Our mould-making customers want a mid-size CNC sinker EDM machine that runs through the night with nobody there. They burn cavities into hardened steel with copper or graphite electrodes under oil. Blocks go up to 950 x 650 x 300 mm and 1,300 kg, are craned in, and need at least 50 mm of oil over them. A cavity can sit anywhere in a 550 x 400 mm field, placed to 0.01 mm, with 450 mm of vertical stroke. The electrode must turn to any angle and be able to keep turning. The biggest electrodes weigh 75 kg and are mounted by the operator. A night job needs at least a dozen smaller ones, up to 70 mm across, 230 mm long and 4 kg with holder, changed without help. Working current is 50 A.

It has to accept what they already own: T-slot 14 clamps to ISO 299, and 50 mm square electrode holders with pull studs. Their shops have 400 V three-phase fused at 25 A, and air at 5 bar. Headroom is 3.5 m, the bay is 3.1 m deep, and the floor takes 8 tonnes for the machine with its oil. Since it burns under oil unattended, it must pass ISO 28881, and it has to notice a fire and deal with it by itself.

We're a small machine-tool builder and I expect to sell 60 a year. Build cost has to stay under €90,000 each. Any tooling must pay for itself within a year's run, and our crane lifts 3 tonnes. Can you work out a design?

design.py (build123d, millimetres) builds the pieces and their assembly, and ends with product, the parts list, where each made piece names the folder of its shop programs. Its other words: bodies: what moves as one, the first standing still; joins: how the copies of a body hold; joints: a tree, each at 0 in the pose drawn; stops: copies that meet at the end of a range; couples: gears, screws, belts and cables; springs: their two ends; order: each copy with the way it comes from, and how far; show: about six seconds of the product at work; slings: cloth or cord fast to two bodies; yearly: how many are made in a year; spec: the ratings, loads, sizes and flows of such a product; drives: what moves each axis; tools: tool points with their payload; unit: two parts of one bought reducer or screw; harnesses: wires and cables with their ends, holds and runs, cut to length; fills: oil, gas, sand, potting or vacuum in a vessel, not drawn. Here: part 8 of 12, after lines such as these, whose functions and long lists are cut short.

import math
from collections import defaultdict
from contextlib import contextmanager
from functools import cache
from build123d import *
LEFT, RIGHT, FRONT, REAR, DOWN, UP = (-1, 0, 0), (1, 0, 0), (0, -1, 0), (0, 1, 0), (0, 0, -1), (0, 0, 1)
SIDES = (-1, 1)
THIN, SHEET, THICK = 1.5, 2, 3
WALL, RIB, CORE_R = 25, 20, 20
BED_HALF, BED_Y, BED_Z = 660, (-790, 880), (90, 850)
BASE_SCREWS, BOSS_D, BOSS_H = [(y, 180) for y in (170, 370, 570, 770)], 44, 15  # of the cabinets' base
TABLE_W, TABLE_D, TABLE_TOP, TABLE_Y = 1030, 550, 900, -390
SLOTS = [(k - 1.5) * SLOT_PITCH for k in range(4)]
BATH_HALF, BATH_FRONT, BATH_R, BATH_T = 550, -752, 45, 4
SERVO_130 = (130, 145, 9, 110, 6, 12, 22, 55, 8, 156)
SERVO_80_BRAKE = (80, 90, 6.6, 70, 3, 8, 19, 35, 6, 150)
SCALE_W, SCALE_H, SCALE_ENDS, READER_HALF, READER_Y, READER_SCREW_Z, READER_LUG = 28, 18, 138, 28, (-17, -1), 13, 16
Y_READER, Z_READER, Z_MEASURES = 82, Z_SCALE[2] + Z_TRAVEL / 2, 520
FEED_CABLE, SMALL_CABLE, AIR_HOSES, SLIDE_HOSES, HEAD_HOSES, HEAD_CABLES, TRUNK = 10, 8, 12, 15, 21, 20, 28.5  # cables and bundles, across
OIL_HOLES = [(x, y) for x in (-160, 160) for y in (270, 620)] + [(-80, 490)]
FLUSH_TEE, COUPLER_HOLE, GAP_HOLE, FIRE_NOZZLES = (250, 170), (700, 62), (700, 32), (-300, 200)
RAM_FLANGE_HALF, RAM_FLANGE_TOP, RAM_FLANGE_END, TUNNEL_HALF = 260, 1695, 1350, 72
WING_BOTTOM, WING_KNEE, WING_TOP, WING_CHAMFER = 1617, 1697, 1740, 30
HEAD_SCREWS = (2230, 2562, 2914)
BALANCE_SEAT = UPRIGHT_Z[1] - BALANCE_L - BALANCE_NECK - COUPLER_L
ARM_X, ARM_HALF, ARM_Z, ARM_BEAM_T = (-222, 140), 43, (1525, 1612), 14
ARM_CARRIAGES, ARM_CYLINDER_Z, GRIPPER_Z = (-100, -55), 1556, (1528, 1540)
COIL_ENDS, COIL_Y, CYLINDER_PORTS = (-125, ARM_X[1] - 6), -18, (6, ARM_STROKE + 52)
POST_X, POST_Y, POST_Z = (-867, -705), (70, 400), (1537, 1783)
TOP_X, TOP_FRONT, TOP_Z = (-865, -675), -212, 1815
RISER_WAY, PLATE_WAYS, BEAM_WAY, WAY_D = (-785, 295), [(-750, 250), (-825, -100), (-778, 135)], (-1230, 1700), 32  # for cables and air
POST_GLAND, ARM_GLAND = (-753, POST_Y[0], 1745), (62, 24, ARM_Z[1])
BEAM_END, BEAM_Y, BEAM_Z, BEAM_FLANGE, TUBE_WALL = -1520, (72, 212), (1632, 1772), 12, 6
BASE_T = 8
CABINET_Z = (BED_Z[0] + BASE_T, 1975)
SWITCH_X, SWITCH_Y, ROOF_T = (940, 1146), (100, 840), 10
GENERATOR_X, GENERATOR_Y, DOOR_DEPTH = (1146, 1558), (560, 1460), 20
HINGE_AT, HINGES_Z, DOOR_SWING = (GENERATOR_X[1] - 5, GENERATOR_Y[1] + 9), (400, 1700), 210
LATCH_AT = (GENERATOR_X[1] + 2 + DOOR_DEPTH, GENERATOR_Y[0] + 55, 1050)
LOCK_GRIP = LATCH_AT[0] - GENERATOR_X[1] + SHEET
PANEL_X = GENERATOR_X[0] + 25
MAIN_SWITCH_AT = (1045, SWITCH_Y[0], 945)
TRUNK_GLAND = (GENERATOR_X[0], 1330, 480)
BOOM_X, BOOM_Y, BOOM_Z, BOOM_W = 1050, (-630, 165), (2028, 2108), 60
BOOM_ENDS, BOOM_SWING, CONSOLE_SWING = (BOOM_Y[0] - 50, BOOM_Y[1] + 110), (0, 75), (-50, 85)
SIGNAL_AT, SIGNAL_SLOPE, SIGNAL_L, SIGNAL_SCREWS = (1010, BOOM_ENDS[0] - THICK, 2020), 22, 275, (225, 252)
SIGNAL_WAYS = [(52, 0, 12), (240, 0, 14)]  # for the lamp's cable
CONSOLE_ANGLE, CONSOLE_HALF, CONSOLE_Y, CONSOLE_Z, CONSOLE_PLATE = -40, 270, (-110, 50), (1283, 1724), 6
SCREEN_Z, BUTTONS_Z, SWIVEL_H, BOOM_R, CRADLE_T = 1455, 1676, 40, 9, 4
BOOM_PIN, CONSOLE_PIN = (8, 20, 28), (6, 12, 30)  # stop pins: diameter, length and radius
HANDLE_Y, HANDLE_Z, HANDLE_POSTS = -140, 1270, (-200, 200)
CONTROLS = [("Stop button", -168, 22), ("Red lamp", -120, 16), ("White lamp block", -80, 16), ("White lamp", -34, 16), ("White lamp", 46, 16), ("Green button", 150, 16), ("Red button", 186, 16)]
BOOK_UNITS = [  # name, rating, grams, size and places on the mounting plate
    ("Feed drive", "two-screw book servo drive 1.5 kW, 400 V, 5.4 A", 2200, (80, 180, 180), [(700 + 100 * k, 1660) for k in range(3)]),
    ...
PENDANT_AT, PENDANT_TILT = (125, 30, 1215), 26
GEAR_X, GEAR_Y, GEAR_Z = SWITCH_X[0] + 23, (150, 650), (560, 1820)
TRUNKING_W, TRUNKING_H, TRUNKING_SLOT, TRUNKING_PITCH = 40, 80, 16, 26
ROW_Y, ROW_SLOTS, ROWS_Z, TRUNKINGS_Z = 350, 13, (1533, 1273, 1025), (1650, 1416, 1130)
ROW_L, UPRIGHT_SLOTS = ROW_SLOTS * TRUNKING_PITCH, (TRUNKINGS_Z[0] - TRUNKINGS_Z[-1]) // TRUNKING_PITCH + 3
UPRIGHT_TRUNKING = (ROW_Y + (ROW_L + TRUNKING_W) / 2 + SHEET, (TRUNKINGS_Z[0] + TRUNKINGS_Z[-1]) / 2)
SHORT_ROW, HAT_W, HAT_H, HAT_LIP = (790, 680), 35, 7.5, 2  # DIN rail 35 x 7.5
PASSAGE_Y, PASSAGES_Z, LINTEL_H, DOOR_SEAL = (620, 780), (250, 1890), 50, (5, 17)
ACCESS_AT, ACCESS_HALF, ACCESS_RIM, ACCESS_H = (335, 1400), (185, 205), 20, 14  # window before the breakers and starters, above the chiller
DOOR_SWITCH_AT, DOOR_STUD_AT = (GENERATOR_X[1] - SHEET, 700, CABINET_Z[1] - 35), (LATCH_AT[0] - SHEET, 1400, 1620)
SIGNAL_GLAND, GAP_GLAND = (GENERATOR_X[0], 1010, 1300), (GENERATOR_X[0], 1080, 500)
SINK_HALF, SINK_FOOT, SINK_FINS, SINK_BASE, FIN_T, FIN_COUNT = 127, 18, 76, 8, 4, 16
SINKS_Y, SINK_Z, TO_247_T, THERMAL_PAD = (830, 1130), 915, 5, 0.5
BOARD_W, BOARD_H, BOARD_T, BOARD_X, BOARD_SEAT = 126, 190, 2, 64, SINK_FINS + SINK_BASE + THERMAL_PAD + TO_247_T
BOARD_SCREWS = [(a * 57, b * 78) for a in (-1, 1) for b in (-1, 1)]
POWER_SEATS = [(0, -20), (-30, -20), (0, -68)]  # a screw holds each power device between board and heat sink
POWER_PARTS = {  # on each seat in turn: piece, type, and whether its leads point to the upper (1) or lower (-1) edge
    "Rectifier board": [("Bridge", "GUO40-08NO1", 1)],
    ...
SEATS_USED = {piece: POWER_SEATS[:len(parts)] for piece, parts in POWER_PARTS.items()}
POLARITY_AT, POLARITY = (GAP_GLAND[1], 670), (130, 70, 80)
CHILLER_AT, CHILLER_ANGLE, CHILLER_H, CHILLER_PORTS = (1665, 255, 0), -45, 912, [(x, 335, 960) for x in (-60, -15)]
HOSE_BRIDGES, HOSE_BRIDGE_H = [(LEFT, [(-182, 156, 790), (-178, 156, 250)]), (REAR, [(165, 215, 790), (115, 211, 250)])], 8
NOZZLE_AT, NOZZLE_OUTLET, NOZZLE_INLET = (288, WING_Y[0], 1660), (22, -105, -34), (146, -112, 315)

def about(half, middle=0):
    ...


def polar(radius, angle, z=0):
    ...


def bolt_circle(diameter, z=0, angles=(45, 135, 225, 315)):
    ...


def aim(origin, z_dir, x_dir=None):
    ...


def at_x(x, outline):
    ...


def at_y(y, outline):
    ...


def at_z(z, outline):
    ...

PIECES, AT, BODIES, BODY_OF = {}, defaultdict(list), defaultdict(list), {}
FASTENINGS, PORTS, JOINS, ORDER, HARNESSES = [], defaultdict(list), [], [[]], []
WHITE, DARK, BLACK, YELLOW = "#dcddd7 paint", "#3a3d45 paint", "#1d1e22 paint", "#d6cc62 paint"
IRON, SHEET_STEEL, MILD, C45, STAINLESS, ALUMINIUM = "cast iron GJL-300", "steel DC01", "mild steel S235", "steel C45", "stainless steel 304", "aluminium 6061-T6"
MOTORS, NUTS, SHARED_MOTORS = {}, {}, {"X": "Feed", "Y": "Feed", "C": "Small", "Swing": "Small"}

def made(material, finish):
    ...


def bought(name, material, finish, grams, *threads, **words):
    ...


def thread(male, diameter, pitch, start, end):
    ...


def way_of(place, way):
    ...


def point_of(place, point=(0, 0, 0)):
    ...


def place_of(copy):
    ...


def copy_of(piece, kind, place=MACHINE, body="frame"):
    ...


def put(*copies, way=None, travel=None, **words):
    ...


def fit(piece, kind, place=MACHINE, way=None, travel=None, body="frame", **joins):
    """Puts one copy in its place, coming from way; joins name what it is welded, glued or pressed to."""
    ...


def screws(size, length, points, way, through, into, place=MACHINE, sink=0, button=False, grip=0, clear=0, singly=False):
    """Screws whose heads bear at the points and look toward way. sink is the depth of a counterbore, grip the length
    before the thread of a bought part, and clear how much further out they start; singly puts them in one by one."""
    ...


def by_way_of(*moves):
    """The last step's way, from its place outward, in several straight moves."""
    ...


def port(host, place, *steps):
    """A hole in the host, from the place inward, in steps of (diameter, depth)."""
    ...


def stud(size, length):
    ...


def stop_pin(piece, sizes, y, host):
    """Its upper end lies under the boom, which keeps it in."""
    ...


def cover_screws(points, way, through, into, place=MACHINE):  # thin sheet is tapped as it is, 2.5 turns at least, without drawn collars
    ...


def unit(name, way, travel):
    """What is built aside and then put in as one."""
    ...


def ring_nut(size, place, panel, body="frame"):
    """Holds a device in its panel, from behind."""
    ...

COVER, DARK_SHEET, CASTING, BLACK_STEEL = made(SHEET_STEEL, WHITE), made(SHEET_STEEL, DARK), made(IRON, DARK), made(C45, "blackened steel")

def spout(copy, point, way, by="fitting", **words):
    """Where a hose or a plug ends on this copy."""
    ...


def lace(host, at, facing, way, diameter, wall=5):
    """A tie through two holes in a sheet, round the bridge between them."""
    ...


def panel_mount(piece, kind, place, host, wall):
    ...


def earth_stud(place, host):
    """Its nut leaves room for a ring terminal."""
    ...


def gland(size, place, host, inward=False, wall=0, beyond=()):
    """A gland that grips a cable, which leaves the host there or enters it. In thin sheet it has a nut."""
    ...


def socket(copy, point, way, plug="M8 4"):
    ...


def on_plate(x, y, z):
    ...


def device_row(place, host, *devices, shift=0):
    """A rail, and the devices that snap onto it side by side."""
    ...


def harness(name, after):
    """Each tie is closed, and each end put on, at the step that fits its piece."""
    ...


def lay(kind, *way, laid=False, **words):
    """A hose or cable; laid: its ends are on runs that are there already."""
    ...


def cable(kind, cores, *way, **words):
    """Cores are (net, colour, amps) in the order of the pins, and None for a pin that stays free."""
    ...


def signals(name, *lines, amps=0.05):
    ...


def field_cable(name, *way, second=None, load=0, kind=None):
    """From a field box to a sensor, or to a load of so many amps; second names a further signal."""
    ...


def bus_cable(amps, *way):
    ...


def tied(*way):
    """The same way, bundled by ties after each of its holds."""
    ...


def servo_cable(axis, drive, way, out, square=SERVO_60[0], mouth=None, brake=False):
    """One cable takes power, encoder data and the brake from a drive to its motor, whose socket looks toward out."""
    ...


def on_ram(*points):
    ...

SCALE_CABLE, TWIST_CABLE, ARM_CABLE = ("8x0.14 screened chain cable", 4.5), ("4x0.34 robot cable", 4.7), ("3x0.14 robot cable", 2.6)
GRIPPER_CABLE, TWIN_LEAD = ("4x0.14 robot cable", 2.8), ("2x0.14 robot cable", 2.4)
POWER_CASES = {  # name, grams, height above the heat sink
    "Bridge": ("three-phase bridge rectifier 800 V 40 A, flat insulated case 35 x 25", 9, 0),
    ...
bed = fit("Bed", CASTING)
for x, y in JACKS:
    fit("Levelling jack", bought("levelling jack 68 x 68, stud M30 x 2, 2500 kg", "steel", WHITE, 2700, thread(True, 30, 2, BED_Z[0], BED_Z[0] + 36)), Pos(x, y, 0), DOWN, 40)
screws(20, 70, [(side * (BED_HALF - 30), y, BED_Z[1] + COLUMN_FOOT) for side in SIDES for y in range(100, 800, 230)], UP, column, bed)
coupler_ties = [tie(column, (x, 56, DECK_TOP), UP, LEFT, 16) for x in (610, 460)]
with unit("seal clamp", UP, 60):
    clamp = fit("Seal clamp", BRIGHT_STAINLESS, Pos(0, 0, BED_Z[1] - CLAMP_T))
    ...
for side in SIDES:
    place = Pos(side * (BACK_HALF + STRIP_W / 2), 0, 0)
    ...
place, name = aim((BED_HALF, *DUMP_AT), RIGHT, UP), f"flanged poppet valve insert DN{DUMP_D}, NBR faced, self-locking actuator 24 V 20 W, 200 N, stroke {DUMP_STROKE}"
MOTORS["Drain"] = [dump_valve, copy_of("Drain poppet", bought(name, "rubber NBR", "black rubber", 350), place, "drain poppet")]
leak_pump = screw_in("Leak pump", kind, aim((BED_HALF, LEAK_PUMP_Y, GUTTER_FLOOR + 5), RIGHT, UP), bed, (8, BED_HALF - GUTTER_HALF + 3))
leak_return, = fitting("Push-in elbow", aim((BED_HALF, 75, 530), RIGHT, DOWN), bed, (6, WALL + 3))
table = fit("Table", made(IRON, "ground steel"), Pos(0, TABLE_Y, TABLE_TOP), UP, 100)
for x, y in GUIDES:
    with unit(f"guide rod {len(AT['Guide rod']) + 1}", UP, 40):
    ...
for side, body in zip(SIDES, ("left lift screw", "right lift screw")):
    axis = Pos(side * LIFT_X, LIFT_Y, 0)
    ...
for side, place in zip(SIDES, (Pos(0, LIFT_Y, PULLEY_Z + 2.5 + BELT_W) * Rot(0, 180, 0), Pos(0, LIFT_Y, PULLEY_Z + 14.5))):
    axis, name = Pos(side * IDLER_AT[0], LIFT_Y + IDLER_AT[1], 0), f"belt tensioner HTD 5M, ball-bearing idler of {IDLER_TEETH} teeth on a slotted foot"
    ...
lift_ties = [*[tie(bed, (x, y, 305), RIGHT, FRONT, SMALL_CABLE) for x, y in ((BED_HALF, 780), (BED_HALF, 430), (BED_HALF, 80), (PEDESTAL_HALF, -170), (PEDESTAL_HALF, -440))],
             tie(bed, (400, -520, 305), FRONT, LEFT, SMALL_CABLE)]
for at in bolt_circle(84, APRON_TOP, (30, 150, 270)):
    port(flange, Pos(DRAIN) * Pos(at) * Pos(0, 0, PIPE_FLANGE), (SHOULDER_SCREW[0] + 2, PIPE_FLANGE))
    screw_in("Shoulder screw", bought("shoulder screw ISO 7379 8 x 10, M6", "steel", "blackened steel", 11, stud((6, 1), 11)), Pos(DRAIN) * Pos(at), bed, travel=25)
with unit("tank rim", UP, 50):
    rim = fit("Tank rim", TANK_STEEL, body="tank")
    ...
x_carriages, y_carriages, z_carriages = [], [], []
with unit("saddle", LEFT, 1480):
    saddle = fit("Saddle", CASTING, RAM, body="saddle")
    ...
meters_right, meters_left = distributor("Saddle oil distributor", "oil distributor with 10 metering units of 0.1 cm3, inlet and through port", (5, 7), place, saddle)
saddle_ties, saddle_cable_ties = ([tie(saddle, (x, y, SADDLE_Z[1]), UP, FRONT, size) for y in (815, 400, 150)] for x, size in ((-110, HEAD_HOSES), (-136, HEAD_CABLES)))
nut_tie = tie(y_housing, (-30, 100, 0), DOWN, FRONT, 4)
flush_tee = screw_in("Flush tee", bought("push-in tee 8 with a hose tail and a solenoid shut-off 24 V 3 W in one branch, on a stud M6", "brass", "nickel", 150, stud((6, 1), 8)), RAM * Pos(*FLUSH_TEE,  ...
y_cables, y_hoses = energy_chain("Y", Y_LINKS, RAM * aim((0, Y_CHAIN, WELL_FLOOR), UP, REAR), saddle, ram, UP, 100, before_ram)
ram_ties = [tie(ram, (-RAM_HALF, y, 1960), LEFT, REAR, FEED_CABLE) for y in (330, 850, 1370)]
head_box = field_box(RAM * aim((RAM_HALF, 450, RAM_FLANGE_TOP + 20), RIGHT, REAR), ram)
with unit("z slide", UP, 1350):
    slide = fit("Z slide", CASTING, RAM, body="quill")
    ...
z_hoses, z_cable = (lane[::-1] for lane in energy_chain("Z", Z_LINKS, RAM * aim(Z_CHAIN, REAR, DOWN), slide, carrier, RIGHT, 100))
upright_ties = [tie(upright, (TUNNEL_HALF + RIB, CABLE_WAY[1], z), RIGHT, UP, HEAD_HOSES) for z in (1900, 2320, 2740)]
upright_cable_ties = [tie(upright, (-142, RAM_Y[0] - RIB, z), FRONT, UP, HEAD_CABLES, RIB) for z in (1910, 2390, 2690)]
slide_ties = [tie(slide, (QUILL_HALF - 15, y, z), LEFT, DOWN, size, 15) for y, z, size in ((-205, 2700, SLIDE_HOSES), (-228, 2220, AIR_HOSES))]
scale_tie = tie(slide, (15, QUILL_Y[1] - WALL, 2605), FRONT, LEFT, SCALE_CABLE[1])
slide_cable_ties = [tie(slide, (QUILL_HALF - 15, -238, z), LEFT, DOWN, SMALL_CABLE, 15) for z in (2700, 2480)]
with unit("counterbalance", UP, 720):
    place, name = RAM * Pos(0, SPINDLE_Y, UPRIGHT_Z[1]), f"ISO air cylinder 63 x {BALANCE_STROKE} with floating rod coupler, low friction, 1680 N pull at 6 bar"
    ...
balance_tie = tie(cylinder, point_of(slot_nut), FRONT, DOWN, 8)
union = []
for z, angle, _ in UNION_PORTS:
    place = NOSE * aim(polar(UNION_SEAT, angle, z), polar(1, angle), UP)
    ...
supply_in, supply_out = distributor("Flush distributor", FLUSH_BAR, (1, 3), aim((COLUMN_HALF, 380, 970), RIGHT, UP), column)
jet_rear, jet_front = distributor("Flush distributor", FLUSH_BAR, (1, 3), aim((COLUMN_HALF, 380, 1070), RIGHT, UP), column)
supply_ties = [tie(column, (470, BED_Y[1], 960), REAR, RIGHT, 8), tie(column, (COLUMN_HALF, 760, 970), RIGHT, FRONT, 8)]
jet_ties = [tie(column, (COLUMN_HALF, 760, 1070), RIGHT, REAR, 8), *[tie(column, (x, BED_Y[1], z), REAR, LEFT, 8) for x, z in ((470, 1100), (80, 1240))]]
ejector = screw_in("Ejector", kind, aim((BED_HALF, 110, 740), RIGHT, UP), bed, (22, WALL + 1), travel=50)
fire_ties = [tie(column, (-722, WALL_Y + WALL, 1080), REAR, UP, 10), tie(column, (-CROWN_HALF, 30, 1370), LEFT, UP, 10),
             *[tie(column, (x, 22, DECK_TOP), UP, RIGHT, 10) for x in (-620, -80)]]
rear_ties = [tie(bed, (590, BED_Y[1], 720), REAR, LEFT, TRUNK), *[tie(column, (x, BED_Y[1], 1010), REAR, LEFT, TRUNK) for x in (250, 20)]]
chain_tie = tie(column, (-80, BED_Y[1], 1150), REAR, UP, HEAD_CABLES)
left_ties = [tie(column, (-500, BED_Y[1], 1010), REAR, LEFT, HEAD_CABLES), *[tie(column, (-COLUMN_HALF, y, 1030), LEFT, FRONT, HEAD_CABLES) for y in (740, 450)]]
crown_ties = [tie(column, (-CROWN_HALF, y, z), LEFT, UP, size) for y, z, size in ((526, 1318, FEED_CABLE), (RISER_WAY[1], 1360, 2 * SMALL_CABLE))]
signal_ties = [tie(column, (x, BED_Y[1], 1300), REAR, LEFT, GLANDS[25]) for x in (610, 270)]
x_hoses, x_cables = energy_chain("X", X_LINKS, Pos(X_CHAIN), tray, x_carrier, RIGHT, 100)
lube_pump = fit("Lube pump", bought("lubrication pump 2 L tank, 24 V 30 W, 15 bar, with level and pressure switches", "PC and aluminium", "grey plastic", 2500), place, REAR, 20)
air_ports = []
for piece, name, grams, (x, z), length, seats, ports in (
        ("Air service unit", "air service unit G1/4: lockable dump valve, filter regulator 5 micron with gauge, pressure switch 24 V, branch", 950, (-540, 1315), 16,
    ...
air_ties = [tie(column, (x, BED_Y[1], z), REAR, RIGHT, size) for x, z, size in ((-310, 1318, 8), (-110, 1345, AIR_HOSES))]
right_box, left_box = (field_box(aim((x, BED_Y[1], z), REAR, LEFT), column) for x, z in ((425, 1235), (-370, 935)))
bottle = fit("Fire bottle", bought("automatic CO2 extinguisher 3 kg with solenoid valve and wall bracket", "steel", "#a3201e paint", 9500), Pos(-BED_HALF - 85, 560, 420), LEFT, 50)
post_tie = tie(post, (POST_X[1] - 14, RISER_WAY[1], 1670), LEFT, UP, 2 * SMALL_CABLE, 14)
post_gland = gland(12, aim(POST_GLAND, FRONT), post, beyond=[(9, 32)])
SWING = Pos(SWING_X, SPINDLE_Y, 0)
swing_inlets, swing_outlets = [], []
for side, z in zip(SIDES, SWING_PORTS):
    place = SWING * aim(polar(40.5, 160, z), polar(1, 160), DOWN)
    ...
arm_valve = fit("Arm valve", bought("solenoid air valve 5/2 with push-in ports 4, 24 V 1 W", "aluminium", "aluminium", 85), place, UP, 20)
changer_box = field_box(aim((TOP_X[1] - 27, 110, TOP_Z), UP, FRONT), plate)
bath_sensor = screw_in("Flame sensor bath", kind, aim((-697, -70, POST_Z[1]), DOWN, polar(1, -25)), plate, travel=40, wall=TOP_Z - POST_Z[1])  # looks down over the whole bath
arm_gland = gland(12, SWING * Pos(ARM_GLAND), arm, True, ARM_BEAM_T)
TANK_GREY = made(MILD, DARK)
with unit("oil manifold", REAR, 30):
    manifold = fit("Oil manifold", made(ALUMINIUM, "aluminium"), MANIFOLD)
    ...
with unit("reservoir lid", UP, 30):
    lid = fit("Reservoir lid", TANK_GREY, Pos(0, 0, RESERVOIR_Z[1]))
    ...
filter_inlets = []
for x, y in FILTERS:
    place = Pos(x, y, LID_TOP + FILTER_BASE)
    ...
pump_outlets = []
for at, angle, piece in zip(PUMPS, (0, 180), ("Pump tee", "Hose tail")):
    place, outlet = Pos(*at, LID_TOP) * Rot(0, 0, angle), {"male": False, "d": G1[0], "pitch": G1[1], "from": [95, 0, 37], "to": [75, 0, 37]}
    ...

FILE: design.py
# Cabinets
with unit("cabinets", RIGHT, 100):
    base = fit("Cabinet base", TANK_GREY)
    switch_cabinet = fit("Switch cabinet", TANK_GREY, way=UP, travel=20, weld=base)
    place = aim((SWITCH_X[0], 420, 1790), LEFT)
    fit("Blanking plug", bought("blanking plug M50 x 1.5", "PA6", "grey plastic", 25, thread(True, 50, 1.5, -12, 0)), place, LEFT, 20)
    ring_nut(50, place, THICK)
    gear_plate = fit("Gear plate", made(SHEET_STEEL, DARK), way=RIGHT, travel=20, weld=switch_cabinet)
    cabinet_stud = earth_stud(aim((GEAR_X, 470, 880), RIGHT), gear_plate)
    roof = fit("Switch cabinet roof", TANK_GREY, Pos(0, 0, CABINET_Z[1]), UP, 20, weld=switch_cabinet)
    generator = fit("Generator cabinet", DARK_SHEET, way=RIGHT, travel=20, weld=[base, switch_cabinet])
    fit("Generator roof", TANK_GREY, Pos(0, 0, CABINET_Z[1]), UP, 20, weld=generator)
    with unit("lintel", RIGHT, 40):
        lintel = fit("Cabinet lintel", DARK_SHEET, weld=[generator, "Generator roof-1"])
        frame_stud = earth_stud(aim((DOOR_SWITCH_AT[0], 1330, DOOR_SWITCH_AT[2]), LEFT), lintel)
    fit("Cabinet lintel", DARK_SHEET, Pos(0, sum(GENERATOR_Y), sum(CABINET_Z)) * Rot(180, 0, 0), RIGHT, 10, weld=[base, generator])
    for z in HINGES_Z:
        fit("Hinge leaf", bought("weld-on lift-off hinge 12 x 80, half with pin", MILD, DARK, 42), Pos(*HINGE_AT, z), REAR, 20, weld=generator)
    place, under_lintel = aim(DOOR_SWITCH_AT, LEFT), ((-20, 0, 0), (0, 0, -60), (90, 0, 0))
    port(lintel, place, (16.5, SHEET))
    door_switch = fit("Door switch", bought("coded magnetic door switch M16, 24 V, 2 NC", "PBT", "red plastic", 25, stud((16, 1.5), 14)), place)
    by_way_of(*under_lintel)
    ring_nut(16, place, SHEET)
    for z in PASSAGES_Z:
        fit("Edge grommet", bought("edge grommet strip for sheet 2, 490 long", "rubber EPDM", "black rubber", 18), Pos(GENERATOR_X[0], 0, z), RIGHT, 10, press=generator)
    signal_gland, gap_gland = (gland(25, aim(at, LEFT), generator, wall=SHEET) for at in (SIGNAL_GLAND, GAP_GLAND))
    for x, y in ((1090, 160), (1500, 620), (1500, 1400), (1200, 1400)):
        fit("Cabinet foot", bought("levelling foot 80, M16", "steel", "zinc steel", 420, thread(True, 16, 2, 30, 125)), Pos(x, y, 0), DOWN, 40)
    plate = fit("Mounting plate", made("galvanised steel DX51D", "zinc steel"), way=RIGHT, travel=20)
    screws(5, 10, at_x(GENERATOR_X[0] + SHEET + THICK, [(y, z) for y in (GENERATOR_Y[0] + 52, GENERATOR_Y[1] - 52) for z in (660, 1220, 1780)]), RIGHT, plate, generator, button=True, clear=4)
    place = Pos(1350, 960, CABINET_Z[0])
    transformer = fit("Transformer", bought("three-phase isolating transformer 12.5 kVA, 400 V to 230, 200 and 60 V", "electrical steel and copper", "grey paint", 125000), place, UP, LINTEL_H + 10)
    screws(10, 25, [(a * 118, b * 256, 10) for a in SIDES for b in SIDES], UP, transformer, base, place, clear=45)
    for piece, name, grams, (_, height, _), places in BOOK_UNITS:
        for y, z in places:
            drive = fit(piece, bought(name, "aluminium and plastics", "dark grey plastic", grams), Pos(PANEL_X, y, z), RIGHT, 10)
            cover_screws([(PANEL_X + 4, y, z + side * (height / 2 - 7)) for side in SIDES], RIGHT, drive, plate)
    cabinet_ties = [lace(plate, (PANEL_X, 960, 1480), RIGHT, REAR, HEAD_CABLES), *[lace(plate, (PANEL_X, TRUNK_GLAND[1], z), RIGHT, DOWN, TRUNK + 4) for z in (1360, 1030, 700)]]
    place = aim(TRUNK_GLAND, LEFT)
    trunk_gland = fit("Trunk gland", bought("split cable gland M50 x 1.5", "PA6", "black plastic", 70, stud((50, 1.5), 12)), place, LEFT, 20)
    ring_nut(50, place, SHEET)
    # The lower fan blows in and the upper one out: 180 m3/h and the walls carry 900 W away with 10 K of rise
    for piece, flow, z in (("Filter fan", "blowing in", 400), ("Exhaust fan", "blowing out", 1750)):
        place = aim((1370, GENERATOR_Y[1], z), REAR, LEFT)
        fit(piece, bought(f"snap-in cabinet filter fan 255 square, {flow}, 180 m3/h, 230 V 35 W", "abs v0", "light grey plastic", 1800), place, REAR, 120, snap=generator)
    place, name = aim(MAIN_SWITCH_AT, FRONT, RIGHT), "main switch 32 A, 3-pole, lockable, plate 64 x 64"
    put(copy_of("Main switch", bought(name, "PA6", "#d8c030 plastic", 190, thread(True, 22, 1.5, -15, 0)), place),
        copy_of("Main switch handle", bought(name, "PA6", "#b03030 plastic", 20), place, "main switch"), way=FRONT, travel=60)
    ring_nut(22, place, THICK)
    switch_block = fit("Main switch block", bought(name, "PA6", "black plastic", 160), place, REAR, 30, press="Main switch-1")
    trunkings = [("Upright trunking", UPRIGHT_SLOTS, aim((GEAR_X, *UPRIGHT_TRUNKING), RIGHT, UP))] + [("Trunking", ROW_SLOTS, on_plate(GEAR_X, ROW_Y, z)) for z in TRUNKINGS_Z]
    ducts, past_corner = [], ((70, 0, 0), (0, -60, 0))
    for piece, slots, place in trunkings:
        ducts.append(fit(piece, bought(f"slotted wiring duct 40 x 80, {slots * TRUNKING_PITCH} long", "PVC", "grey plastic", 8 * slots), place))
        by_way_of(*past_corner[:1 + (slots == UPRIGHT_SLOTS)])
        cover_screws([(x, 0, SHEET) for x in about(slots * TRUNKING_PITCH / 2 - 40)], UP, ducts[-1], gear_plate, place)
    _, chiller_breaker, supply_breaker, *contactors, transformer_breaker, drive_breaker, _ = device_row(
        on_plate(GEAR_X, ROW_Y, ROWS_Z[0]), gear_plate, "End clamp", "Breaker C10", "Breaker C10", "Contactor", "Contactor", "Breaker D16", "Breaker C10", "End clamp")
    _, *starters, power_supply, fuses, relay, _ = device_row(
        on_plate(GEAR_X, ROW_Y, ROWS_Z[1]), gear_plate, "End clamp", "Motor starter", "Motor starter", "Power supply", "Fuse module", "Safety relay", "End clamp")
    strip, = device_row(on_plate(GEAR_X, ROW_Y, ROWS_Z[2]), gear_plate, "Terminal strip")
    supply_gland = gland(25, aim((1000, SWITCH_Y[1], 600), REAR), switch_cabinet, True, THICK)
    pump_gland = gland(25, aim((1000, SWITCH_Y[1], 740), REAR), switch_cabinet, wall=THICK)
    chiller_gland = gland(12, Pos(1060, 400, CABINET_Z[0]), base, True, BASE_T)
    kind = bought("bulkhead coupler M12, 8 poles, thread M16 x 1.5", "brass", "nickel", 25, stud((16, 1.5), 12))
    pendant_socket = panel_mount("Pendant socket", kind, aim((1000, SWITCH_Y[0], 300), FRONT), switch_cabinet, THICK)
    _, generator_breaker, ignition_breaker, servo_breaker, earth_terminal = device_row(
        on_plate(PANEL_X, *SHORT_ROW), plate, "End clamp", "Breaker C25", "Breaker C2", "Breaker C10", "Earth terminal", shift=-30)
    for y, boards in zip(SINKS_Y, (("Rectifier board", "Pulse board"), ("Pulse board", "Ignition board"))):
        place = on_plate(PANEL_X, y, SINK_Z)
        sink = fit("Heat sink", made("aluminium 6063-T6", "aluminium"), place, RIGHT, 20)
        cover_screws([(a * (SINK_HALF + SINK_FOOT / 2), b * 70, FIN_T) for a in SIDES for b in SIDES], UP, sink, plate, place)
        for side, piece in zip(SIDES, boards):
            seat = place * Pos(side * BOARD_X, 0, BOARD_SEAT)
            under = seat * Pos(0, 0, -THERMAL_PAD - TO_247_T)
            if piece != "Rectifier board":
                fit("Thermal pad", bought("self-adhesive insulating thermal pad 56 x 80 x 0.5, 5 W/mK, 4 kV", "silicone", "#c98fa0 rubber", 6), under, RIGHT, 20, glue=sink)
            with unit(f"{piece.lower()} {len(AT[piece]) + 1}", RIGHT, 20):
                stack = [fit(piece, made("FR4", "green"), seat)]
                for (device, article, leads), at in zip(POWER_PARTS[piece], POWER_SEATS):
                    name, grams, lift = POWER_CASES[device]
                    kind = bought(f"{name}, {article}", "epoxy and copper", "black plastic", grams)
                    stack.append(fit(device, kind, under * Pos(*at, lift) * Rot(0, 0, 90 - 90 * leads), LEFT, 10, solder=stack[0]))
            screws(4, 10, at_z(BOARD_T, BOARD_SCREWS), UP, stack[0], sink, seat, button=True)
            screws(3, 12, at_z(BOARD_T, SEATS_USED[piece]), UP, stack, sink, seat)
    spare_seats = [AT["Rectifier board"][0] * Pos(*at, BOARD_T) for at in POWER_SEATS[1:]]
    FASTENINGS.append((3, 12, spare_seats, [], "Heat sink-1", 0))  # either side takes any board
    place = on_plate(PANEL_X, *POLARITY_AT)
    polarity = fit("Polarity contactor", bought("DC reversing contactor 100 A 300 V, coil 24 V DC", "PA6-GF30 V0", "black plastic", 1100), place, RIGHT, 20)
    cover_screws([(x, 0, THICK) for x in about(POLARITY[0] / 2 + 8)], UP, polarity, plate, place)
    for (piece, slots, place), duct in zip(trunkings, ducts):
        fit(f"{piece} cover", bought(f"wiring duct cover 40, {slots * TRUNKING_PITCH} long", "PVC", "grey plastic", 3 * slots), place * Pos(0, 0, TRUNKING_H), snap=duct)
        by_way_of(*past_corner[:1 + (slots == UPRIGHT_SLOTS)])
    panel = fit("Switch cabinet panel", DARK_SHEET, way=RIGHT, travel=20)
    cover_screws(at_x(SWITCH_X[1] + SHEET, [(SWITCH_Y[0] + 18, z) for z in (250, 925, 1600)]), RIGHT, panel, switch_cabinet)
    cover_screws(at_y(GENERATOR_Y[0] - SHEET, [(SWITCH_X[1] + 22, z) for z in (250, 925, 1600)]), FRONT, panel, generator)
    place, name = aim((SWITCH_X[1] + SHEET, *ACCESS_AT), RIGHT, REAR), "hinged inspection door IP65, 410 x 450, sealed, with a snap lock for a key"
    access = copy_of("Access frame", bought(name, "PC V0", "dark grey plastic", 330), place)
    put(access, copy_of("Access door", bought(name, "PC V0", "#2a2b30 plastic", 820), place, "access door"), way=RIGHT, travel=30)
    cover_screws([(a * (ACCESS_HALF[0] - 20), b * (ACCESS_HALF[1] + 13), 4) for a in SIDES for b in SIDES], UP, access, panel, place)
    with unit("door", RIGHT, 80):
        door = fit("Generator door", DARK_SHEET, body="door")
        door_stud = earth_stud(aim(DOOR_STUD_AT, LEFT), door)
        for z in HINGES_Z:
            fit("Hinge flag", bought("weld-on lift-off hinge 12 x 80, half with socket", MILD, DARK, 42), Pos(*HINGE_AT, z), REAR, 20, "door", weld=door)
        fit("Door seal", bought("self-adhesive EPDM foam strip 12 x 28, drawn squeezed", "foam", "black rubber", 190), way=LEFT, travel=30, body="door", glue=door)
        fit("Door magnet", bought("coded actuator magnet 24 x 5", "ferrite", "red plastic", 9), aim((DOOR_STUD_AT[0], *DOOR_SWITCH_AT[1:]), LEFT), LEFT, 10, "door", glue=door)
        place, name = aim(LATCH_AT, RIGHT, REAR), "quarter-turn cabinet lock M22 for a double-bit key"
        knob = copy_of("Door lock knob", bought(name, "zinc", "black plastic", 18), place, "latch")
        put(copy_of("Door lock", bought(name, "zinc", "chrome", 55, thread(True, 22, 1.5, -20, 0)), place, "door"), knob, way=RIGHT, travel=40)
        ring_nut(22, place, SHEET, "door")
        cam = fit("Door lock cam", bought(name, "steel", "zinc steel", 28), place, LEFT, 10, "latch")
        screws(5, 10, [(0, 0, -LOCK_GRIP - 4)], DOWN, cam, knob, place, button=True, grip=0.5)
    by_way_of((0, 0, 42), (0, 25, 0), (80, 0, 0))
screws(12, 30, at_x(BED_HALF + BASE_T, BASE_SCREWS), RIGHT, base, bed)

# Boom and console
place, name = Pos(BOOM_X, BOOM_Y[1], CABINET_Z[1] + ROOF_T), "support arm top joint 70 with friction brake and stop track"
swivel = copy_of("Boom swivel base", bought(name, "ductile iron", DARK, 950), place)
swivel_head = copy_of("Boom swivel head", bought(name, "ductile iron", DARK, 800), place, "boom")
with unit("boom", UP, 50):
    boom = fit("Boom", TANK_GREY, Pos(BOOM_X, 0, 0), body="boom")
    caps = [fit(piece, TANK_GREY, Pos(BOOM_X, y + side * THICK / 2, 0), (0, side, 0), 10, "boom", weld=boom)
            for side, y, piece in zip(SIDES, BOOM_ENDS, ("Boom front cap", "Boom cap"))]
    cover_screws(at_x(BOOM_X - BOOM_W / 2, [(BOOM_Y[0] + y, sum(BOOM_Z) / 2 + 5) for y in (-5, 45)]), LEFT, [], boom)  # close two spare threads
    SIGNAL = Pos(SIGNAL_AT) * Rot(0, -SIGNAL_SLOPE, 0)
    signal_arm = fit("Signal arm", TANK_GREY, SIGNAL, FRONT, 10, "boom", weld=caps[0])
    port(caps[0], SIGNAL * aim(SIGNAL_WAYS[0], FRONT), (12, THICK))
    for at in SIGNAL_WAYS:
        port(signal_arm, SIGNAL * aim(at, REAR), (12, THICK))
    lamp = fit("Signal lamp", bought("LED signal lamp 24 V 8 W, flat case", "aluminium", DARK, 450), Pos(SIGNAL_AT), REAR, 10, "boom")
    for x in SIGNAL_SCREWS:  # screw and key pass the near wall
        port(signal_arm, SIGNAL * aim((x, -40, 0), FRONT), (10.5, SHEET))
    screws(5, 10, [(x, -SHEET, 0) for x in SIGNAL_SCREWS], FRONT, signal_arm, lamp, SIGNAL, button=True, grip=SHEET, clear=40)
    with unit("boom swivel", DOWN, 20):
        put(swivel, swivel_head)
        stop_pin("Boom stop pin", BOOM_PIN, BOOM_Y[1], swivel_head)
    screws(6, 16, [(BOOM_X + a * 16, BOOM_Y[1] + b * 64, BOOM_Z[0] - 8) for a in SIDES for b in SIDES], DOWN, swivel_head, boom)
screws(8, 25, bolt_circle(92, 8, (-30, 30, 150, 210)), UP, swivel, roof, place)
place, name = Pos(BOOM_X, BOOM_Y[0], BOOM_Z[0]), "support arm housing coupling 60 with friction brake and stop track"
swivel = copy_of("Post swivel", bought(name, "ductile iron", DARK, 480), place, "boom")
post_socket = copy_of("Post socket", bought(name, "ductile iron", DARK, 320), place, "console")
with unit("post swivel", DOWN, 20):
    put(swivel, post_socket)
    stop_pin("Console stop pin", CONSOLE_PIN, BOOM_Y[0], swivel)
screws(6, 16, [(a * 16, b * 42, -8) for a in SIDES for b in SIDES], DOWN, swivel, boom, place)
CONSOLE = Pos(BOOM_X, BOOM_Y[0], 0) * Rot(0, 0, CONSOLE_ANGLE)
FACING, AWAY = way_of(CONSOLE, FRONT), way_of(CONSOLE, REAR)
with unit("console", DOWN, 30):
    case = fit("Console case", DARK_SHEET, CONSOLE, body="console")
    top = fit("Console top", TANK_GREY, CONSOLE * Pos(0, 0, CONSOLE_Z[1]), UP, 10, "console", weld=case)
    bottom = fit("Console bottom", TANK_GREY, CONSOLE * Pos(0, 0, CONSOLE_Z[0]), DOWN, 10, "console", weld=case)
    with unit("console post", UP, 20):
        flange = fit("Post flange", TANK_GREY, CONSOLE * Pos(0, 0, CONSOLE_Z[1]), body="console")
        console_post = fit("Console post", TANK_GREY, CONSOLE, UP, 10, "console", weld=flange)
    screws(6, 16, bolt_circle(80, CONSOLE_Z[1] + 8), UP, flange, top, CONSOLE)
    with unit("console handle", DOWN, 20):
        handle = fit("Console handle", made(STAINLESS, "stainless steel"), CONSOLE * aim((0, HANDLE_Y, HANDLE_Z), RIGHT), body="console")
        lugs = [fit("Handle lug", made(STAINLESS, "stainless steel"), CONSOLE * Pos(x, 0, 0), AWAY, 10, "console", weld=handle) for x in HANDLE_POSTS]
    for x, lug in zip(HANDLE_POSTS, lugs):
        screws(6, 16, [(x, CONSOLE_Y[0] + y, CONSOLE_Z[0] + CONSOLE_PLATE) for y in (18, 46)], UP, bottom, lug, CONSOLE)
    place, name = CONSOLE * Pos(0, CONSOLE_Y[0], SCREEN_Z), "touch screen 21.5 inch, panel mount, 24 V 35 W"
    screen = copy_of("Screen", bought(name, "aluminium and plastics", "black plastic", 4600), place, "console")
    put(screen, copy_of("Screen glass", bought(name, "glass", "#e6f0fb plastic", 480), place, "console"), way=FACING, travel=60)
    JOINS.append(["Screen glass-1", screen, "glue"])
    for side in SIDES:
        screws(4, 10, [(side * 250, SHEET, z) for z in (-120, 120)], REAR, case, screen, place, button=True, grip=SHEET)
        by_way_of(*[way_of(CONSOLE, move) for move in ((0, 60, 0), (-side * 150, 0, 0), (0, 130, 0))])
    fit("Switch plate", made(ALUMINIUM, "#b4b7ba paint"), CONSOLE * Pos(0, CONSOLE_Y[0], BUTTONS_Z), FACING, 10, "console")
    for piece, x, size in CONTROLS:
        place, barrel = CONSOLE * aim((x, CONSOLE_Y[0] - 1, BUTTONS_Z), FRONT, RIGHT), thread(True, size, 1.5, -15, 0)
        if piece == "Stop button":
            name = "emergency stop button 22 mm with yellow ring 52, 40 mm head, twist release, 2 NC"
            put(copy_of(piece, bought(name, "PA6", "#d8c030 plastic", 46, barrel), place, "console"),
                copy_of("Stop mushroom", bought(name, "PA6", "#c0282e plastic", 14), place, "emergency stop"), way=FACING, travel=55)
        else:
            colour = piece.split()[0].lower()
            fit(piece, bought(f"{piece.lower()} 16 mm, lit, 24 V", "PC", f"{colour} plastic", 12, barrel), place, FACING, 35, "console")
        ring_nut(size, place, SHEET + 1, "console")
    cradle = fit("Pendant cradle", TANK_GREY, CONSOLE * Pos(PENDANT_AT[0], 0, 0), DOWN, 10, "console")
    cover_screws([(PENDANT_AT[0] + side * 35, PENDANT_AT[1] - 35, CONSOLE_Z[0] - CRADLE_T) for side in SIDES], DOWN, cradle, bottom, CONSOLE)
    by_way_of((0, 0, -40), way_of(CONSOLE, (0, -180, 0)))
    PENDANT, name = CONSOLE * Pos(PENDANT_AT) * Rot(-PENDANT_TILT, 0, 0), "jog pendant with display, keys and stop, 24 V"
    pendant = copy_of("Pendant", bought(name, "ABS", "#34363c plastic", 520), PENDANT, "console")
    put(pendant, copy_of("Pendant keys", bought(name, "PET", "#9da3a8 plastic", 20), PENDANT, "console"),
        copy_of("Pendant stop", bought(name, "PA6", "#c0282e plastic", 10), PENDANT * aim((-24, -34.3, -32), FRONT), "console"), way=way_of(PENDANT, FRONT), travel=45)
    JOINS.extend([[pendant, cradle, "rests"], ["Pendant keys-1", pendant, "glue"]])
    back = fit("Console back", DARK_SHEET, CONSOLE * Pos(0, CONSOLE_Y[1], 0), AWAY, 10, "console")
    cover_screws(at_y(CONSOLE_Y[1] + THIN, [(side * (CONSOLE_HALF - 97), z) for side in SIDES for z in (1320, 1690)]), REAR, back, case, CONSOLE)
for side, way in zip(SIDES, (FRONT, REAR)):
    screws(6, 16, [(BOOM_X, BOOM_Y[0] + side * 35, BOOM_Z[0] - SWIVEL_H + 10)], way, post_socket, console_post, button=True)

# The oil chiller stands on the floor; a workpiece is clamped on the table
CHILLER = Pos(CHILLER_AT) * Rot(0, 0, CHILLER_ANGLE)
fit("Chiller", bought("oil chiller 2.8 kW, 400 V, free-standing", "steel", "#6a6d72 paint", 62000), CHILLER, RIGHT, 100)
WORK = Pos(-17, TABLE_Y + SLOTS[1], TABLE_TOP)
risers = []
for angle in (0, 180):
    place = WORK * Rot(0, 0, angle)
    bolt = place * Pos(150, 0, 0)
    fit("T-bolt", bought("T-slot bolt 14, M12 x 335", "steel", "grey steel", 330, prop=True), bolt)
    end = math.copysign((TABLE_W / 2 + BATH_HALF) / 2, bolt.position.X)  # it drops in between the table's end and the tank
    by_way_of((end - bolt.position.X, 0, 0), (0, 0, 130))
    parallel = fit("Parallel", bought("parallel 50 x 50 x 450", "steel", "grey steel", 7100, prop=True), Pos(0, 40, 0) * place * Pos(115, 0, 0), UP, 20, rests=table)
    risers.append(fit("Riser block", bought("set-up block 50 x 100 x 152", "steel", "grey steel", 4900, prop=True), Pos(0, 20, 0) * WORK * Pos(polar(115, angle, 50)), UP, 20, rests=parallel))
fit("Workpiece", bought("workpiece, tool steel 250 x 54 x 55", "tool steel H13", "ground steel", 5800, prop=True), WORK * Pos(0, 0, 202), UP, 20, rests=risers)
for angle in (0, 180):
    place = WORK * Rot(0, 0, angle) * Pos(150, 0, 0)
    fit("Step clamp", bought("step clamp M12 on packing blocks", "steel", "grey steel", 11000, prop=True), place, UP, 80, rests=table)

# Hoses and cables
OIL_LINE, OIL_MAIN, FLUSH_LINE, OIL_HOSE = ("PA hose 4x2.5", 4), ("PA hose 6x4", 6), ("PU hose 8x5.5", 8), ("black NBR hose 27x19", 27)
AIR_LINE, AIR_FEED, AIR_MAIN = ("black PU hose 4x2.5", 4), ("PU hose 6x4", 6), FLUSH_LINE
harness("Dielectric hoses", "Hose tail-2")

for outlet, inlet, point in zip(pump_outlets, filter_inlets, ((-280, 1190, 1005), (130, 1190, 905))):
    lay(OIL_HOSE, outlet, point, inlet)
lay(("black NBR hose 34x25", 34), pump_outlets[2], (185, 1250, 700), fill_inlet)
hose_laces = [lace("Cabinet base-1", (x, y, BED_Z[0]), DOWN, way, OIL_HOSE[1] + 1, BASE_T) for x, y, way in (
    (1500, 860, (-1, 3, 0)), (1310, 1400, (-1, 2, 0)), (1530, 1040, (-2, 5, 0)), (1400, 1380, (-1, 2, 0)))]
hose_ties = [[{"tie": "Chiller-1", "at": point_of(CHILLER, Vector(at) + Vector(facing) * (HOSE_BRIDGE_H + OIL_HOSE[1] / 2)), "along": list(DOWN)} for at in points]
             for facing, points in HOSE_BRIDGES]
for k, (crest, floor, behind) in enumerate((  # they lie on the floor, under the door's swing
        ((-130, 248, 1120), ((1622, 535, 60), (1590, 640, 16)), ((1150, 1610, 80), (930, 1680, 180))),
        ((76, 286, 1090), ((1900, 365, 62), (1845, 470, 16), (1660, 760, 16)), ((1190, 1660, 70), (930, 1760, 180))))):
    lay(OIL_HOSE, spout("Chiller-1", CHILLER_PORTS[k], UP), point_of(CHILLER, crest), *hose_ties[k], *floor, *hose_laces[2 * k:2 * k + 2], *behind,
        spout(f"Bulkhead tail-{k + 1}", (0, 0, 53.5), UP))
lay(("braided PVC hose 14x8", 14), spout(flush_tee, (0, 0, WING_TOP - RAM_FLANGE_TOP - 10), UP), "grey braid", *on_ram((*FLUSH_TEE, 1900), (300, 90, 2090), (400, -30, 2110)),
    spout("Nozzle valve-1", NOZZLE_INLET, (Vector(NOZZLE_INLET) - (105, -75, 0)).normalized()))

harness("Flushing hoses", "@oil manifold")
valves = [[spout(f"Flush valve-{k}", (0, side * 14, -56), DOWN) for side in SIDES] for k in (1, 2)]
gauges = [spout(f"Gauge-{k}", (0, 0, -42), DOWN) for k in (1, 2, 3)]
couplers = [spout(f"Quick coupler-{k}", (-12, 0, 0), LEFT) for k in (1, 2)]
suction, vacuum, jet = (spout(ejector, (30, 0, z), RIGHT) for z in (18, 38, 62))
lay(FLUSH_LINE, flush_tap, *supply_ties[:1], (612, 892, 965), *supply_ties[1:], supply_in[0])
lay(FLUSH_LINE, supply_out[0], gauges[2])
lay(FLUSH_LINE, supply_out[1], (740, 210, 1090), valves[1][0])
lay(FLUSH_LINE, supply_out[2], (730, 200, 1130), valves[0][0])
lay(FLUSH_LINE, valves[0][1], (730, 180, 1180), jet_front[0])
lay(FLUSH_LINE, jet_front[1], (715, 165, 1190), gauges[0])
lay(FLUSH_LINE, jet_front[2], (698, 150, 1190), (*COUPLER_HOLE, 1415), *coupler_ties, (385, 48, 1450), (355, 30, 1475), couplers[1])
lay(FLUSH_LINE, valves[1][1], (790, 125, 1170), jet)
lay(FLUSH_LINE, gauges[1], (720, 110, 1160), vacuum)
lay(FLUSH_LINE, suction, (700, 90, 1190), (*COUPLER_HOLE, 1415), *coupler_ties, (375, 66, 1446), (345, 40, 1445), couplers[0])

harness("Leak hose", "Push-in elbow-1")
lay(OIL_MAIN, spout(leak_pump, (26, 0, 16), RIGHT), (684, -20, 320), (672, 62, 440), leak_return)

harness("Head hoses", "@oil manifold")
over_fascia, round_front = on_ram((-60, 935, 1595)), on_ram((-75, 92, 1628))
into_upright, over_head, over_slide = on_ram((108, 82, 1790)), on_ram((125, 10, 2860)), on_ram((110, -214, 2815))
lay(FLUSH_LINE, jet_rear[0], jet_ties[0], (612, 892, 1080), *jet_ties[1:], "ties", (0, 920, 1320), *tied(*x_hoses, *over_fascia, *saddle_ties), *round_front, *y_hoses,
     *on_ram((45, 160, 1730), (150, 108, 1712)), spout(flush_tee, (-14, -20, 17), FRONT))
lay(FLUSH_LINE, spout(flush_tee, (2, -20, 17), FRONT), *on_ram((195, 92, 1712)), *into_upright, *tied(*upright_ties, *over_head, *z_hoses), *over_slide,
     slide_ties[0], *on_ram((52, -224, BALANCE_SEAT - 16)), slide_ties[1], *on_ram((45, -225, 1995)), union[0])
lay(OIL_MAIN, spout(lube_pump, (93, 62, 170), RIGHT), *x_hoses, *over_fascia, saddle_ties[0], meters_left[6])
lay(OIL_MAIN, meters_left[0], *saddle_ties[1:], *round_front, *tied(*y_hoses), *on_ram((50, 150, 1728)), *into_upright, *upright_ties, *over_head, *z_hoses, *over_slide,
     slide_ties[0], *on_ram((64, -160, 2620), (58, -100, 2560)), spout("Slide oil distributor-1", (5, 0, -33), RIGHT))
air_supply, balance_ports, chuck_ports = air_ports
to_head = (air_ties[1], *x_hoses, *over_fascia, *saddle_ties, *round_front, *y_hoses, *upright_ties)
lay(AIR_MAIN, balance_ports[1], air_ties[0], *to_head, *on_ram((106, 15, 2870), (85, -70, 2930), (55, -172, 2950), (14, -208, 2895)), balance_tie, balance_inlet)
for outlet, inlet, x in zip(chuck_ports[1:], union[1:], (25, 5)):
    lay(AIR_LINE, outlet, *to_head, *z_hoses, *slide_ties, *on_ram((x, -228, 1995)), inlet)

# The scales' cables and the head's bus share the hoses' lane of the chains, apart from the motor cables
CONTROL_W, CONTROL_H, _ = BOOK_UNITS[2][3]
field_plugs = [socket("Control-1", (125, CONTROL_W / 2, 24 * k), REAR, "M12 8" if k < 1 else "M12 5") for k in range(-2, 3)]
SCALE_SUPPLY = [(net, colour, 0.075) for net, colour in (("+5V", "red"), ("+5V", "pink"), ("0V", "blue"), ("0V", "grey"))]
to_signal_tie = ((1235, 985, 1300), signal_gland, "braid", (860, 960, 1270), signal_ties[0])
to_saddle = (*to_signal_tie, "braid", signal_ties[1], "braid", jet_ties[2], *x_hoses, *saddle_ties)
for plug, (k, axis), (side, height), way in zip(field_plugs, enumerate("XYZ", 1), ((1, 18), (1, 12), (-1, 12)), (
        on_ram((-108, 112, 1640), (-84, 122, 1648), (-80, 150, 1600), (-79, 118, 1528), (-82, 76, 1482)),
        on_ram((-92, 100, 1640), (-20, 100, 1665), (50, 128, 1642), (76, 136, 1640)),
        (*y_hoses, *upright_ties, *z_hoses, slide_ties[0], *on_ram((66, -160, 2630), (60, -105, 2612)), scale_tie, *on_ram((-32, -94, Z_READER + 60), (-50, -70, Z_READER + 56), (-56, -25, Z_READER + 58))))):
    cable(SCALE_CABLE, [*SCALE_SUPPLY, *signals(f"{axis} scale", "D+", "D-", "CK+", "CK-")], plug, *to_saddle, *way,
          spout(f"Reading head-{k}", (side * READER_HALF, sum(READER_Y) / 2, height), (side, 0, 0), "JST GH 8", keyed="numbered sleeves"))
bus_cable(3.2, field_plugs[3], *to_saddle, *y_hoses, *on_ram((55, 130, 1740), (150, 130, 1728), (212, 150, 1726), (240, 260, 1724), (288, 330, 1715)), head_box[0])
bus_cable(3.6, field_plugs[4], *to_signal_tie, (535, 925, 1318), (510, 995, 1290), right_box[0])

harness("Air supply", "Chuck valves-1")
lay(AIR_FEED, air_supply[0], chuck_ports[0])
lay(AIR_MAIN, air_supply[1], (-470, 918, 1160), (-438, 914, 1118), balance_ports[0])

harness("Saddle oil lines", MOTORS["X"][0])
for side, meters, first in ((-1, [*meters_left[1:3], *meters_left[4:6]], 0), (1, meters_right, 2)):
    for k, (x, y) in enumerate(OIL_HOLES[first:first + 2]):
        toward = 1 - 2 * k
        over = (x, y + 40, 1620) if toward > 0 else (x - side * 40, y, 1620)
        lay(OIL_LINE, meters[1 + k], *on_ram(over, (x, y, 1592), (x + side * 12, y - toward * 45, 1498)), spout(x_carriages[first + k], (62, -5 * side * toward, 38), (0, -side * toward, 0)))
        lay(OIL_LINE, meters[3 * k], spout(y_carriages[first + k], (68, 0, 38), RIGHT))
lay(OIL_LINE, meters_left[3], *on_ram((-85, 545, 1622), (*OIL_HOLES[4], 1592)), spout(NUTS["x screw"], (0, 41, -6), REAR))
lay(OIL_LINE, meters_right[4], *on_ram((60, 680, 1612), (74, 810, 1612), (48, 856, 1630)), nut_tie, spout(NUTS["y screw"], (-5, 36, -6), LEFT))

harness("Slide oil lines", "Z motor-1")
for side, meters, first in zip(SIDES, slide_meters, (0, 2)):
    lay(OIL_LINE, meters[0], spout(z_carriages[first], (62, 5 * side, 38), (0, side, 0)))
    lay(OIL_LINE, meters[1], *on_ram((side * 100, -45, 2510)), spout(z_carriages[first + 1], (68, 0, 38), RIGHT))
lay(OIL_LINE, slide_meters[1][2], *on_ram((58, -30, 2540), (56, -18, 2655)), spout(NUTS["z screw"], (5, 36, -6), RIGHT))

harness("Fire hoses", "Fire bottle-1")
nozzles = [[spout(f"Fire nozzle-{k}", (side * 20, 18, 9), (side, 0, 0)) for side in SIDES] for k in (1, 2)]
FIRE_LINE = ("braided PTFE hose 10x6, 175 bar", 10)
lay(FIRE_LINE, spout(bottle, (0, -30, 425), FRONT), (-745, 200, 850), (-740, 115, 905), fire_ties[0], (-795, 42, 1255), fire_ties[1], (-795, 24, 1455), fire_ties[2], nozzles[0][0])
lay(FIRE_LINE, nozzles[0][1], fire_ties[3], nozzles[1][0])

harness("Servo cables", "Lift motor-1")
trunk_exit = {"by": trunk_gland, "at": point_of(place_of(trunk_gland), (0, 0, 8)), "along": list(LEFT), "after": trunk_gland}
to_gland = (*tied(*cabinet_ties[1:4]), (1228, TRUNK_GLAND[1], 545), trunk_exit)
from_feed = [((1430, y - 16, 1572), (1315, (y + 860) / 2, 1508), cabinet_ties[0], (1192, 1270, 1470), *to_gland) for y, _ in BOOK_UNITS[0][4]]
from_small = [((1415, y - 5, 1582), (1300, (y + TRUNK_GLAND[1]) / 2, 1510), *to_gland) for y, _ in BOOK_UNITS[1][4]]
to_column = ("braid", (900, 1240, 500), (740, 980, 660), rear_ties[0], "braid", (470, 925, 765), (405, 945, 900), rear_ties[1], "braid", rear_ties[2])
to_upright = (*to_column, chain_tie, (-55, 965, 1335), *x_cables, *on_ram((-70, 980, 1570), (-134, 895, 1626)), *saddle_cable_ties,
              *on_ram((-118, 72, 1623), (-58, 48, 1623), (2, 72, 1623)), *y_cables, *on_ram((0, 230, 1722), (-50, 135, 1712), (-116, 90, 1765), (-128, 96, 1825)), upright_cable_ties[0])
up_the_head = (*to_upright, *on_ram((-130, 97, HEAD_SCREWS[0])), upright_cable_ties[1], *on_ram((-130, 97, HEAD_SCREWS[1])), upright_cable_ties[2])
to_left = (*to_column, *tied(left_ties[0]), (-605, 895, 1018), left_ties[1])
to_post = (*to_left, "ties", *tied(left_ties[2], (-660, 325, 1130), (-800, 297, 1260), crown_ties[1]), (-790, RISER_WAY[1], 1490), (*RISER_WAY, POST_Z[0] + WALL), post_tie)
servo_cable("X", "Feed drive-1", (*from_feed[0], *to_left, (-660, 600, 1130), (-795, 535, 1250), crown_ties[0], (-795, 526, 1392)), DOWN, SERVO_130[0])
servo_cable("Y", "Feed drive-2", (*from_feed[1], *to_upright, *on_ram((-172, 112, 1975), (-212, 165, 1985)), *ram_ties, *on_ram((-195, 1480, 1968), (-110, 1560, 1955))),
            way_of(place_of(MOTORS["Y"][0]).inverse(), UP), SERVO_130[0])
servo_cable("Z", "Feed drive-3", (*from_feed[2], *up_the_head, *on_ram((-122, 45, 2845), (-138, -35, 2900))), LEFT, SERVO_130[0], brake=True)
servo_cable("C", "Small drive-1", (*from_small[0], *up_the_head, *on_ram((-115, 35, 2842), (-85, -65, 2850), (70, -90, 2845)), *z_cable,
                                   *on_ram((124, -255, 2810), (85, -272, 2850), (50, -255, 2805)), *slide_cable_ties, *on_ram((48, -238, BALANCE_SEAT))), DOWN)
servo_cable("Swing", "Small drive-2", (*from_small[1], *to_post, (*PLATE_WAYS[0], POST_Z[1]), (*PLATE_WAYS[0], TOP_Z), (-742, 150, 1925)), REAR)
through_beam = (-742, 255, 1735), (-800, 155, 1708), (POST_X[0], sum(BEAM_Y) / 2, BEAM_WAY[1]), (-1160, 140, 1700), (BEAM_WAY[0], BEAM_Y[0], BEAM_WAY[1]), (-1240, -75, 1678)
servo_cable("Index", "Small drive-3", (*from_small[2], *to_post, *through_beam), RIGHT, mouth=(45, -140, 39))
servo_cable("Lift", "Small drive-4", (*from_small[3], (900, 1240, 440), (705, 940, 325), *lift_ties[:3], (655, -5, 305), (560, -65, 305), *lift_ties[3:5], (520, -530, 305), lift_ties[5]),
            RIGHT, SERVO_80_BRAKE[0], brake=True)
lay(AIR_LINE, air_supply[2], (-480, 897, 1110), (-450, 898, 1040), *to_post[len(to_column):], (PLATE_WAYS[0][0] - 8, PLATE_WAYS[0][1], POST_Z[1]),
    (PLATE_WAYS[0][0] - 8, PLATE_WAYS[0][1], TOP_Z), (-790, 190, 1850), spout(arm_valve, (0, 24, 9), REAR))

bus_cable(0.3, left_box[-1], (-500, 992, 950), (-600, 912, 1000), left_ties[1], *to_post[len(to_left):], (PLATE_WAYS[0][0] + 8, PLATE_WAYS[0][1], POST_Z[1]),
          (PLATE_WAYS[0][0] + 8, PLATE_WAYS[0][1] + 8, 1865), (-726, 236, 1930), changer_box[0])
field_cable("Flame left", left_box[-2], (-480, 965, 955), (-600, 905, 1010), *left_ties[1:], (-680, 260, 1120), (-822, 150, 1300), (-826, 100, 1405),
            spout("Flame sensor left-1", (0, 0, 0), DOWN, "lead"))

harness("Arm air", "@arm cylinder")
for side, inlet, outlet, z in zip(SIDES, swing_inlets, swing_outlets, CYLINDER_PORTS):
    x, y = PLATE_WAYS[1]
    lay(AIR_LINE, spout(arm_valve, (side * 8, -24, 9), FRONT), (x + side * 5, y + 15, TOP_Z + 7), (x + side * 4, y, POST_Z[1]), (x - 4 + side * 5, y - 15, inlet["at"][2] + 18), inlet)
    lay(AIR_LINE, outlet, point_of(SWING, (22, side * 20, ARM_CYLINDER_Z + 10)), spout("Arm cylinder-1", (0, side * 19.5, z - side * 4.5), (0, 0, -side)))

harness("Changer sensors", "Field box-4")
x, y = PLATE_WAYS[2]
field_cable("Arm valve", changer_box[8], (-725, 20, 1890), (-765, 12, 1885), spout(arm_valve, (50, 0, 17), UP, "lead"), load=0.05)
field_cable("Flame bath", changer_box[7], (-702, 30, 1930), (-698, -45, 1915), socket(bath_sensor, (0, 0, -36), DOWN))
field_cable("Magazine home", changer_box[3], (-752, 146, 1900), (x - 7, y, TOP_Z), (-800, 136, 1735), (POST_X[0], 133, BEAM_WAY[1] + 5), (-1150, 128, 1705),
            (BEAM_WAY[0] + 8, BEAM_Y[0], BEAM_WAY[1] + 3), (-1210, 10, 1692), spout("Limit switch-7", (0, 0, 12), UP, "lead"))

harness("Arm sensors", "Field box-4")
to_arm = ((x + 5, y + 5, TOP_Z), (x + 9, y + 5, 1780), (POST_GLAND[0] - 3, 120, POST_GLAND[2] + 4), (POST_GLAND[0], 100, POST_GLAND[2]), post_gland,
          "sleeve", (-735, -15, 1750), (-665, -70, 1738), (-664, -124, 1685), arm_gland, {"at": point_of(SWING, (*ARM_GLAND[:2], 1584)), "along": list(DOWN)})
for k, name in enumerate(("Arm in", "Arm out")):
    field_cable(name, changer_box[5 + k], (-742, 112 - 12 * k, 1895), *to_arm, point_of(SWING, (62 - 10 * k, 20, 1556)),
                spout(f"Reed switch-{k + 1}", (-13, 0, 11 - 22 * k), (0, 0, 1 - 2 * k), "lead"), kind=ARM_CABLE)
field_cable("Holder in gripper", changer_box[4], (-738, 126, 1895), *to_arm, point_of(SWING, (74, 30, 1552)),
            spout("Arm end-1", (ARM_X[1] - 12, -COIL_Y, ARM_Z[0] + 9), LEFT, "M5 4", fitted_in_place=True), second="Gripper release", kind=GRIPPER_CABLE)

harness("Gripper lead", "Coiled line-1")  # the coiled line ends in sockets, in the arm end and the gripper
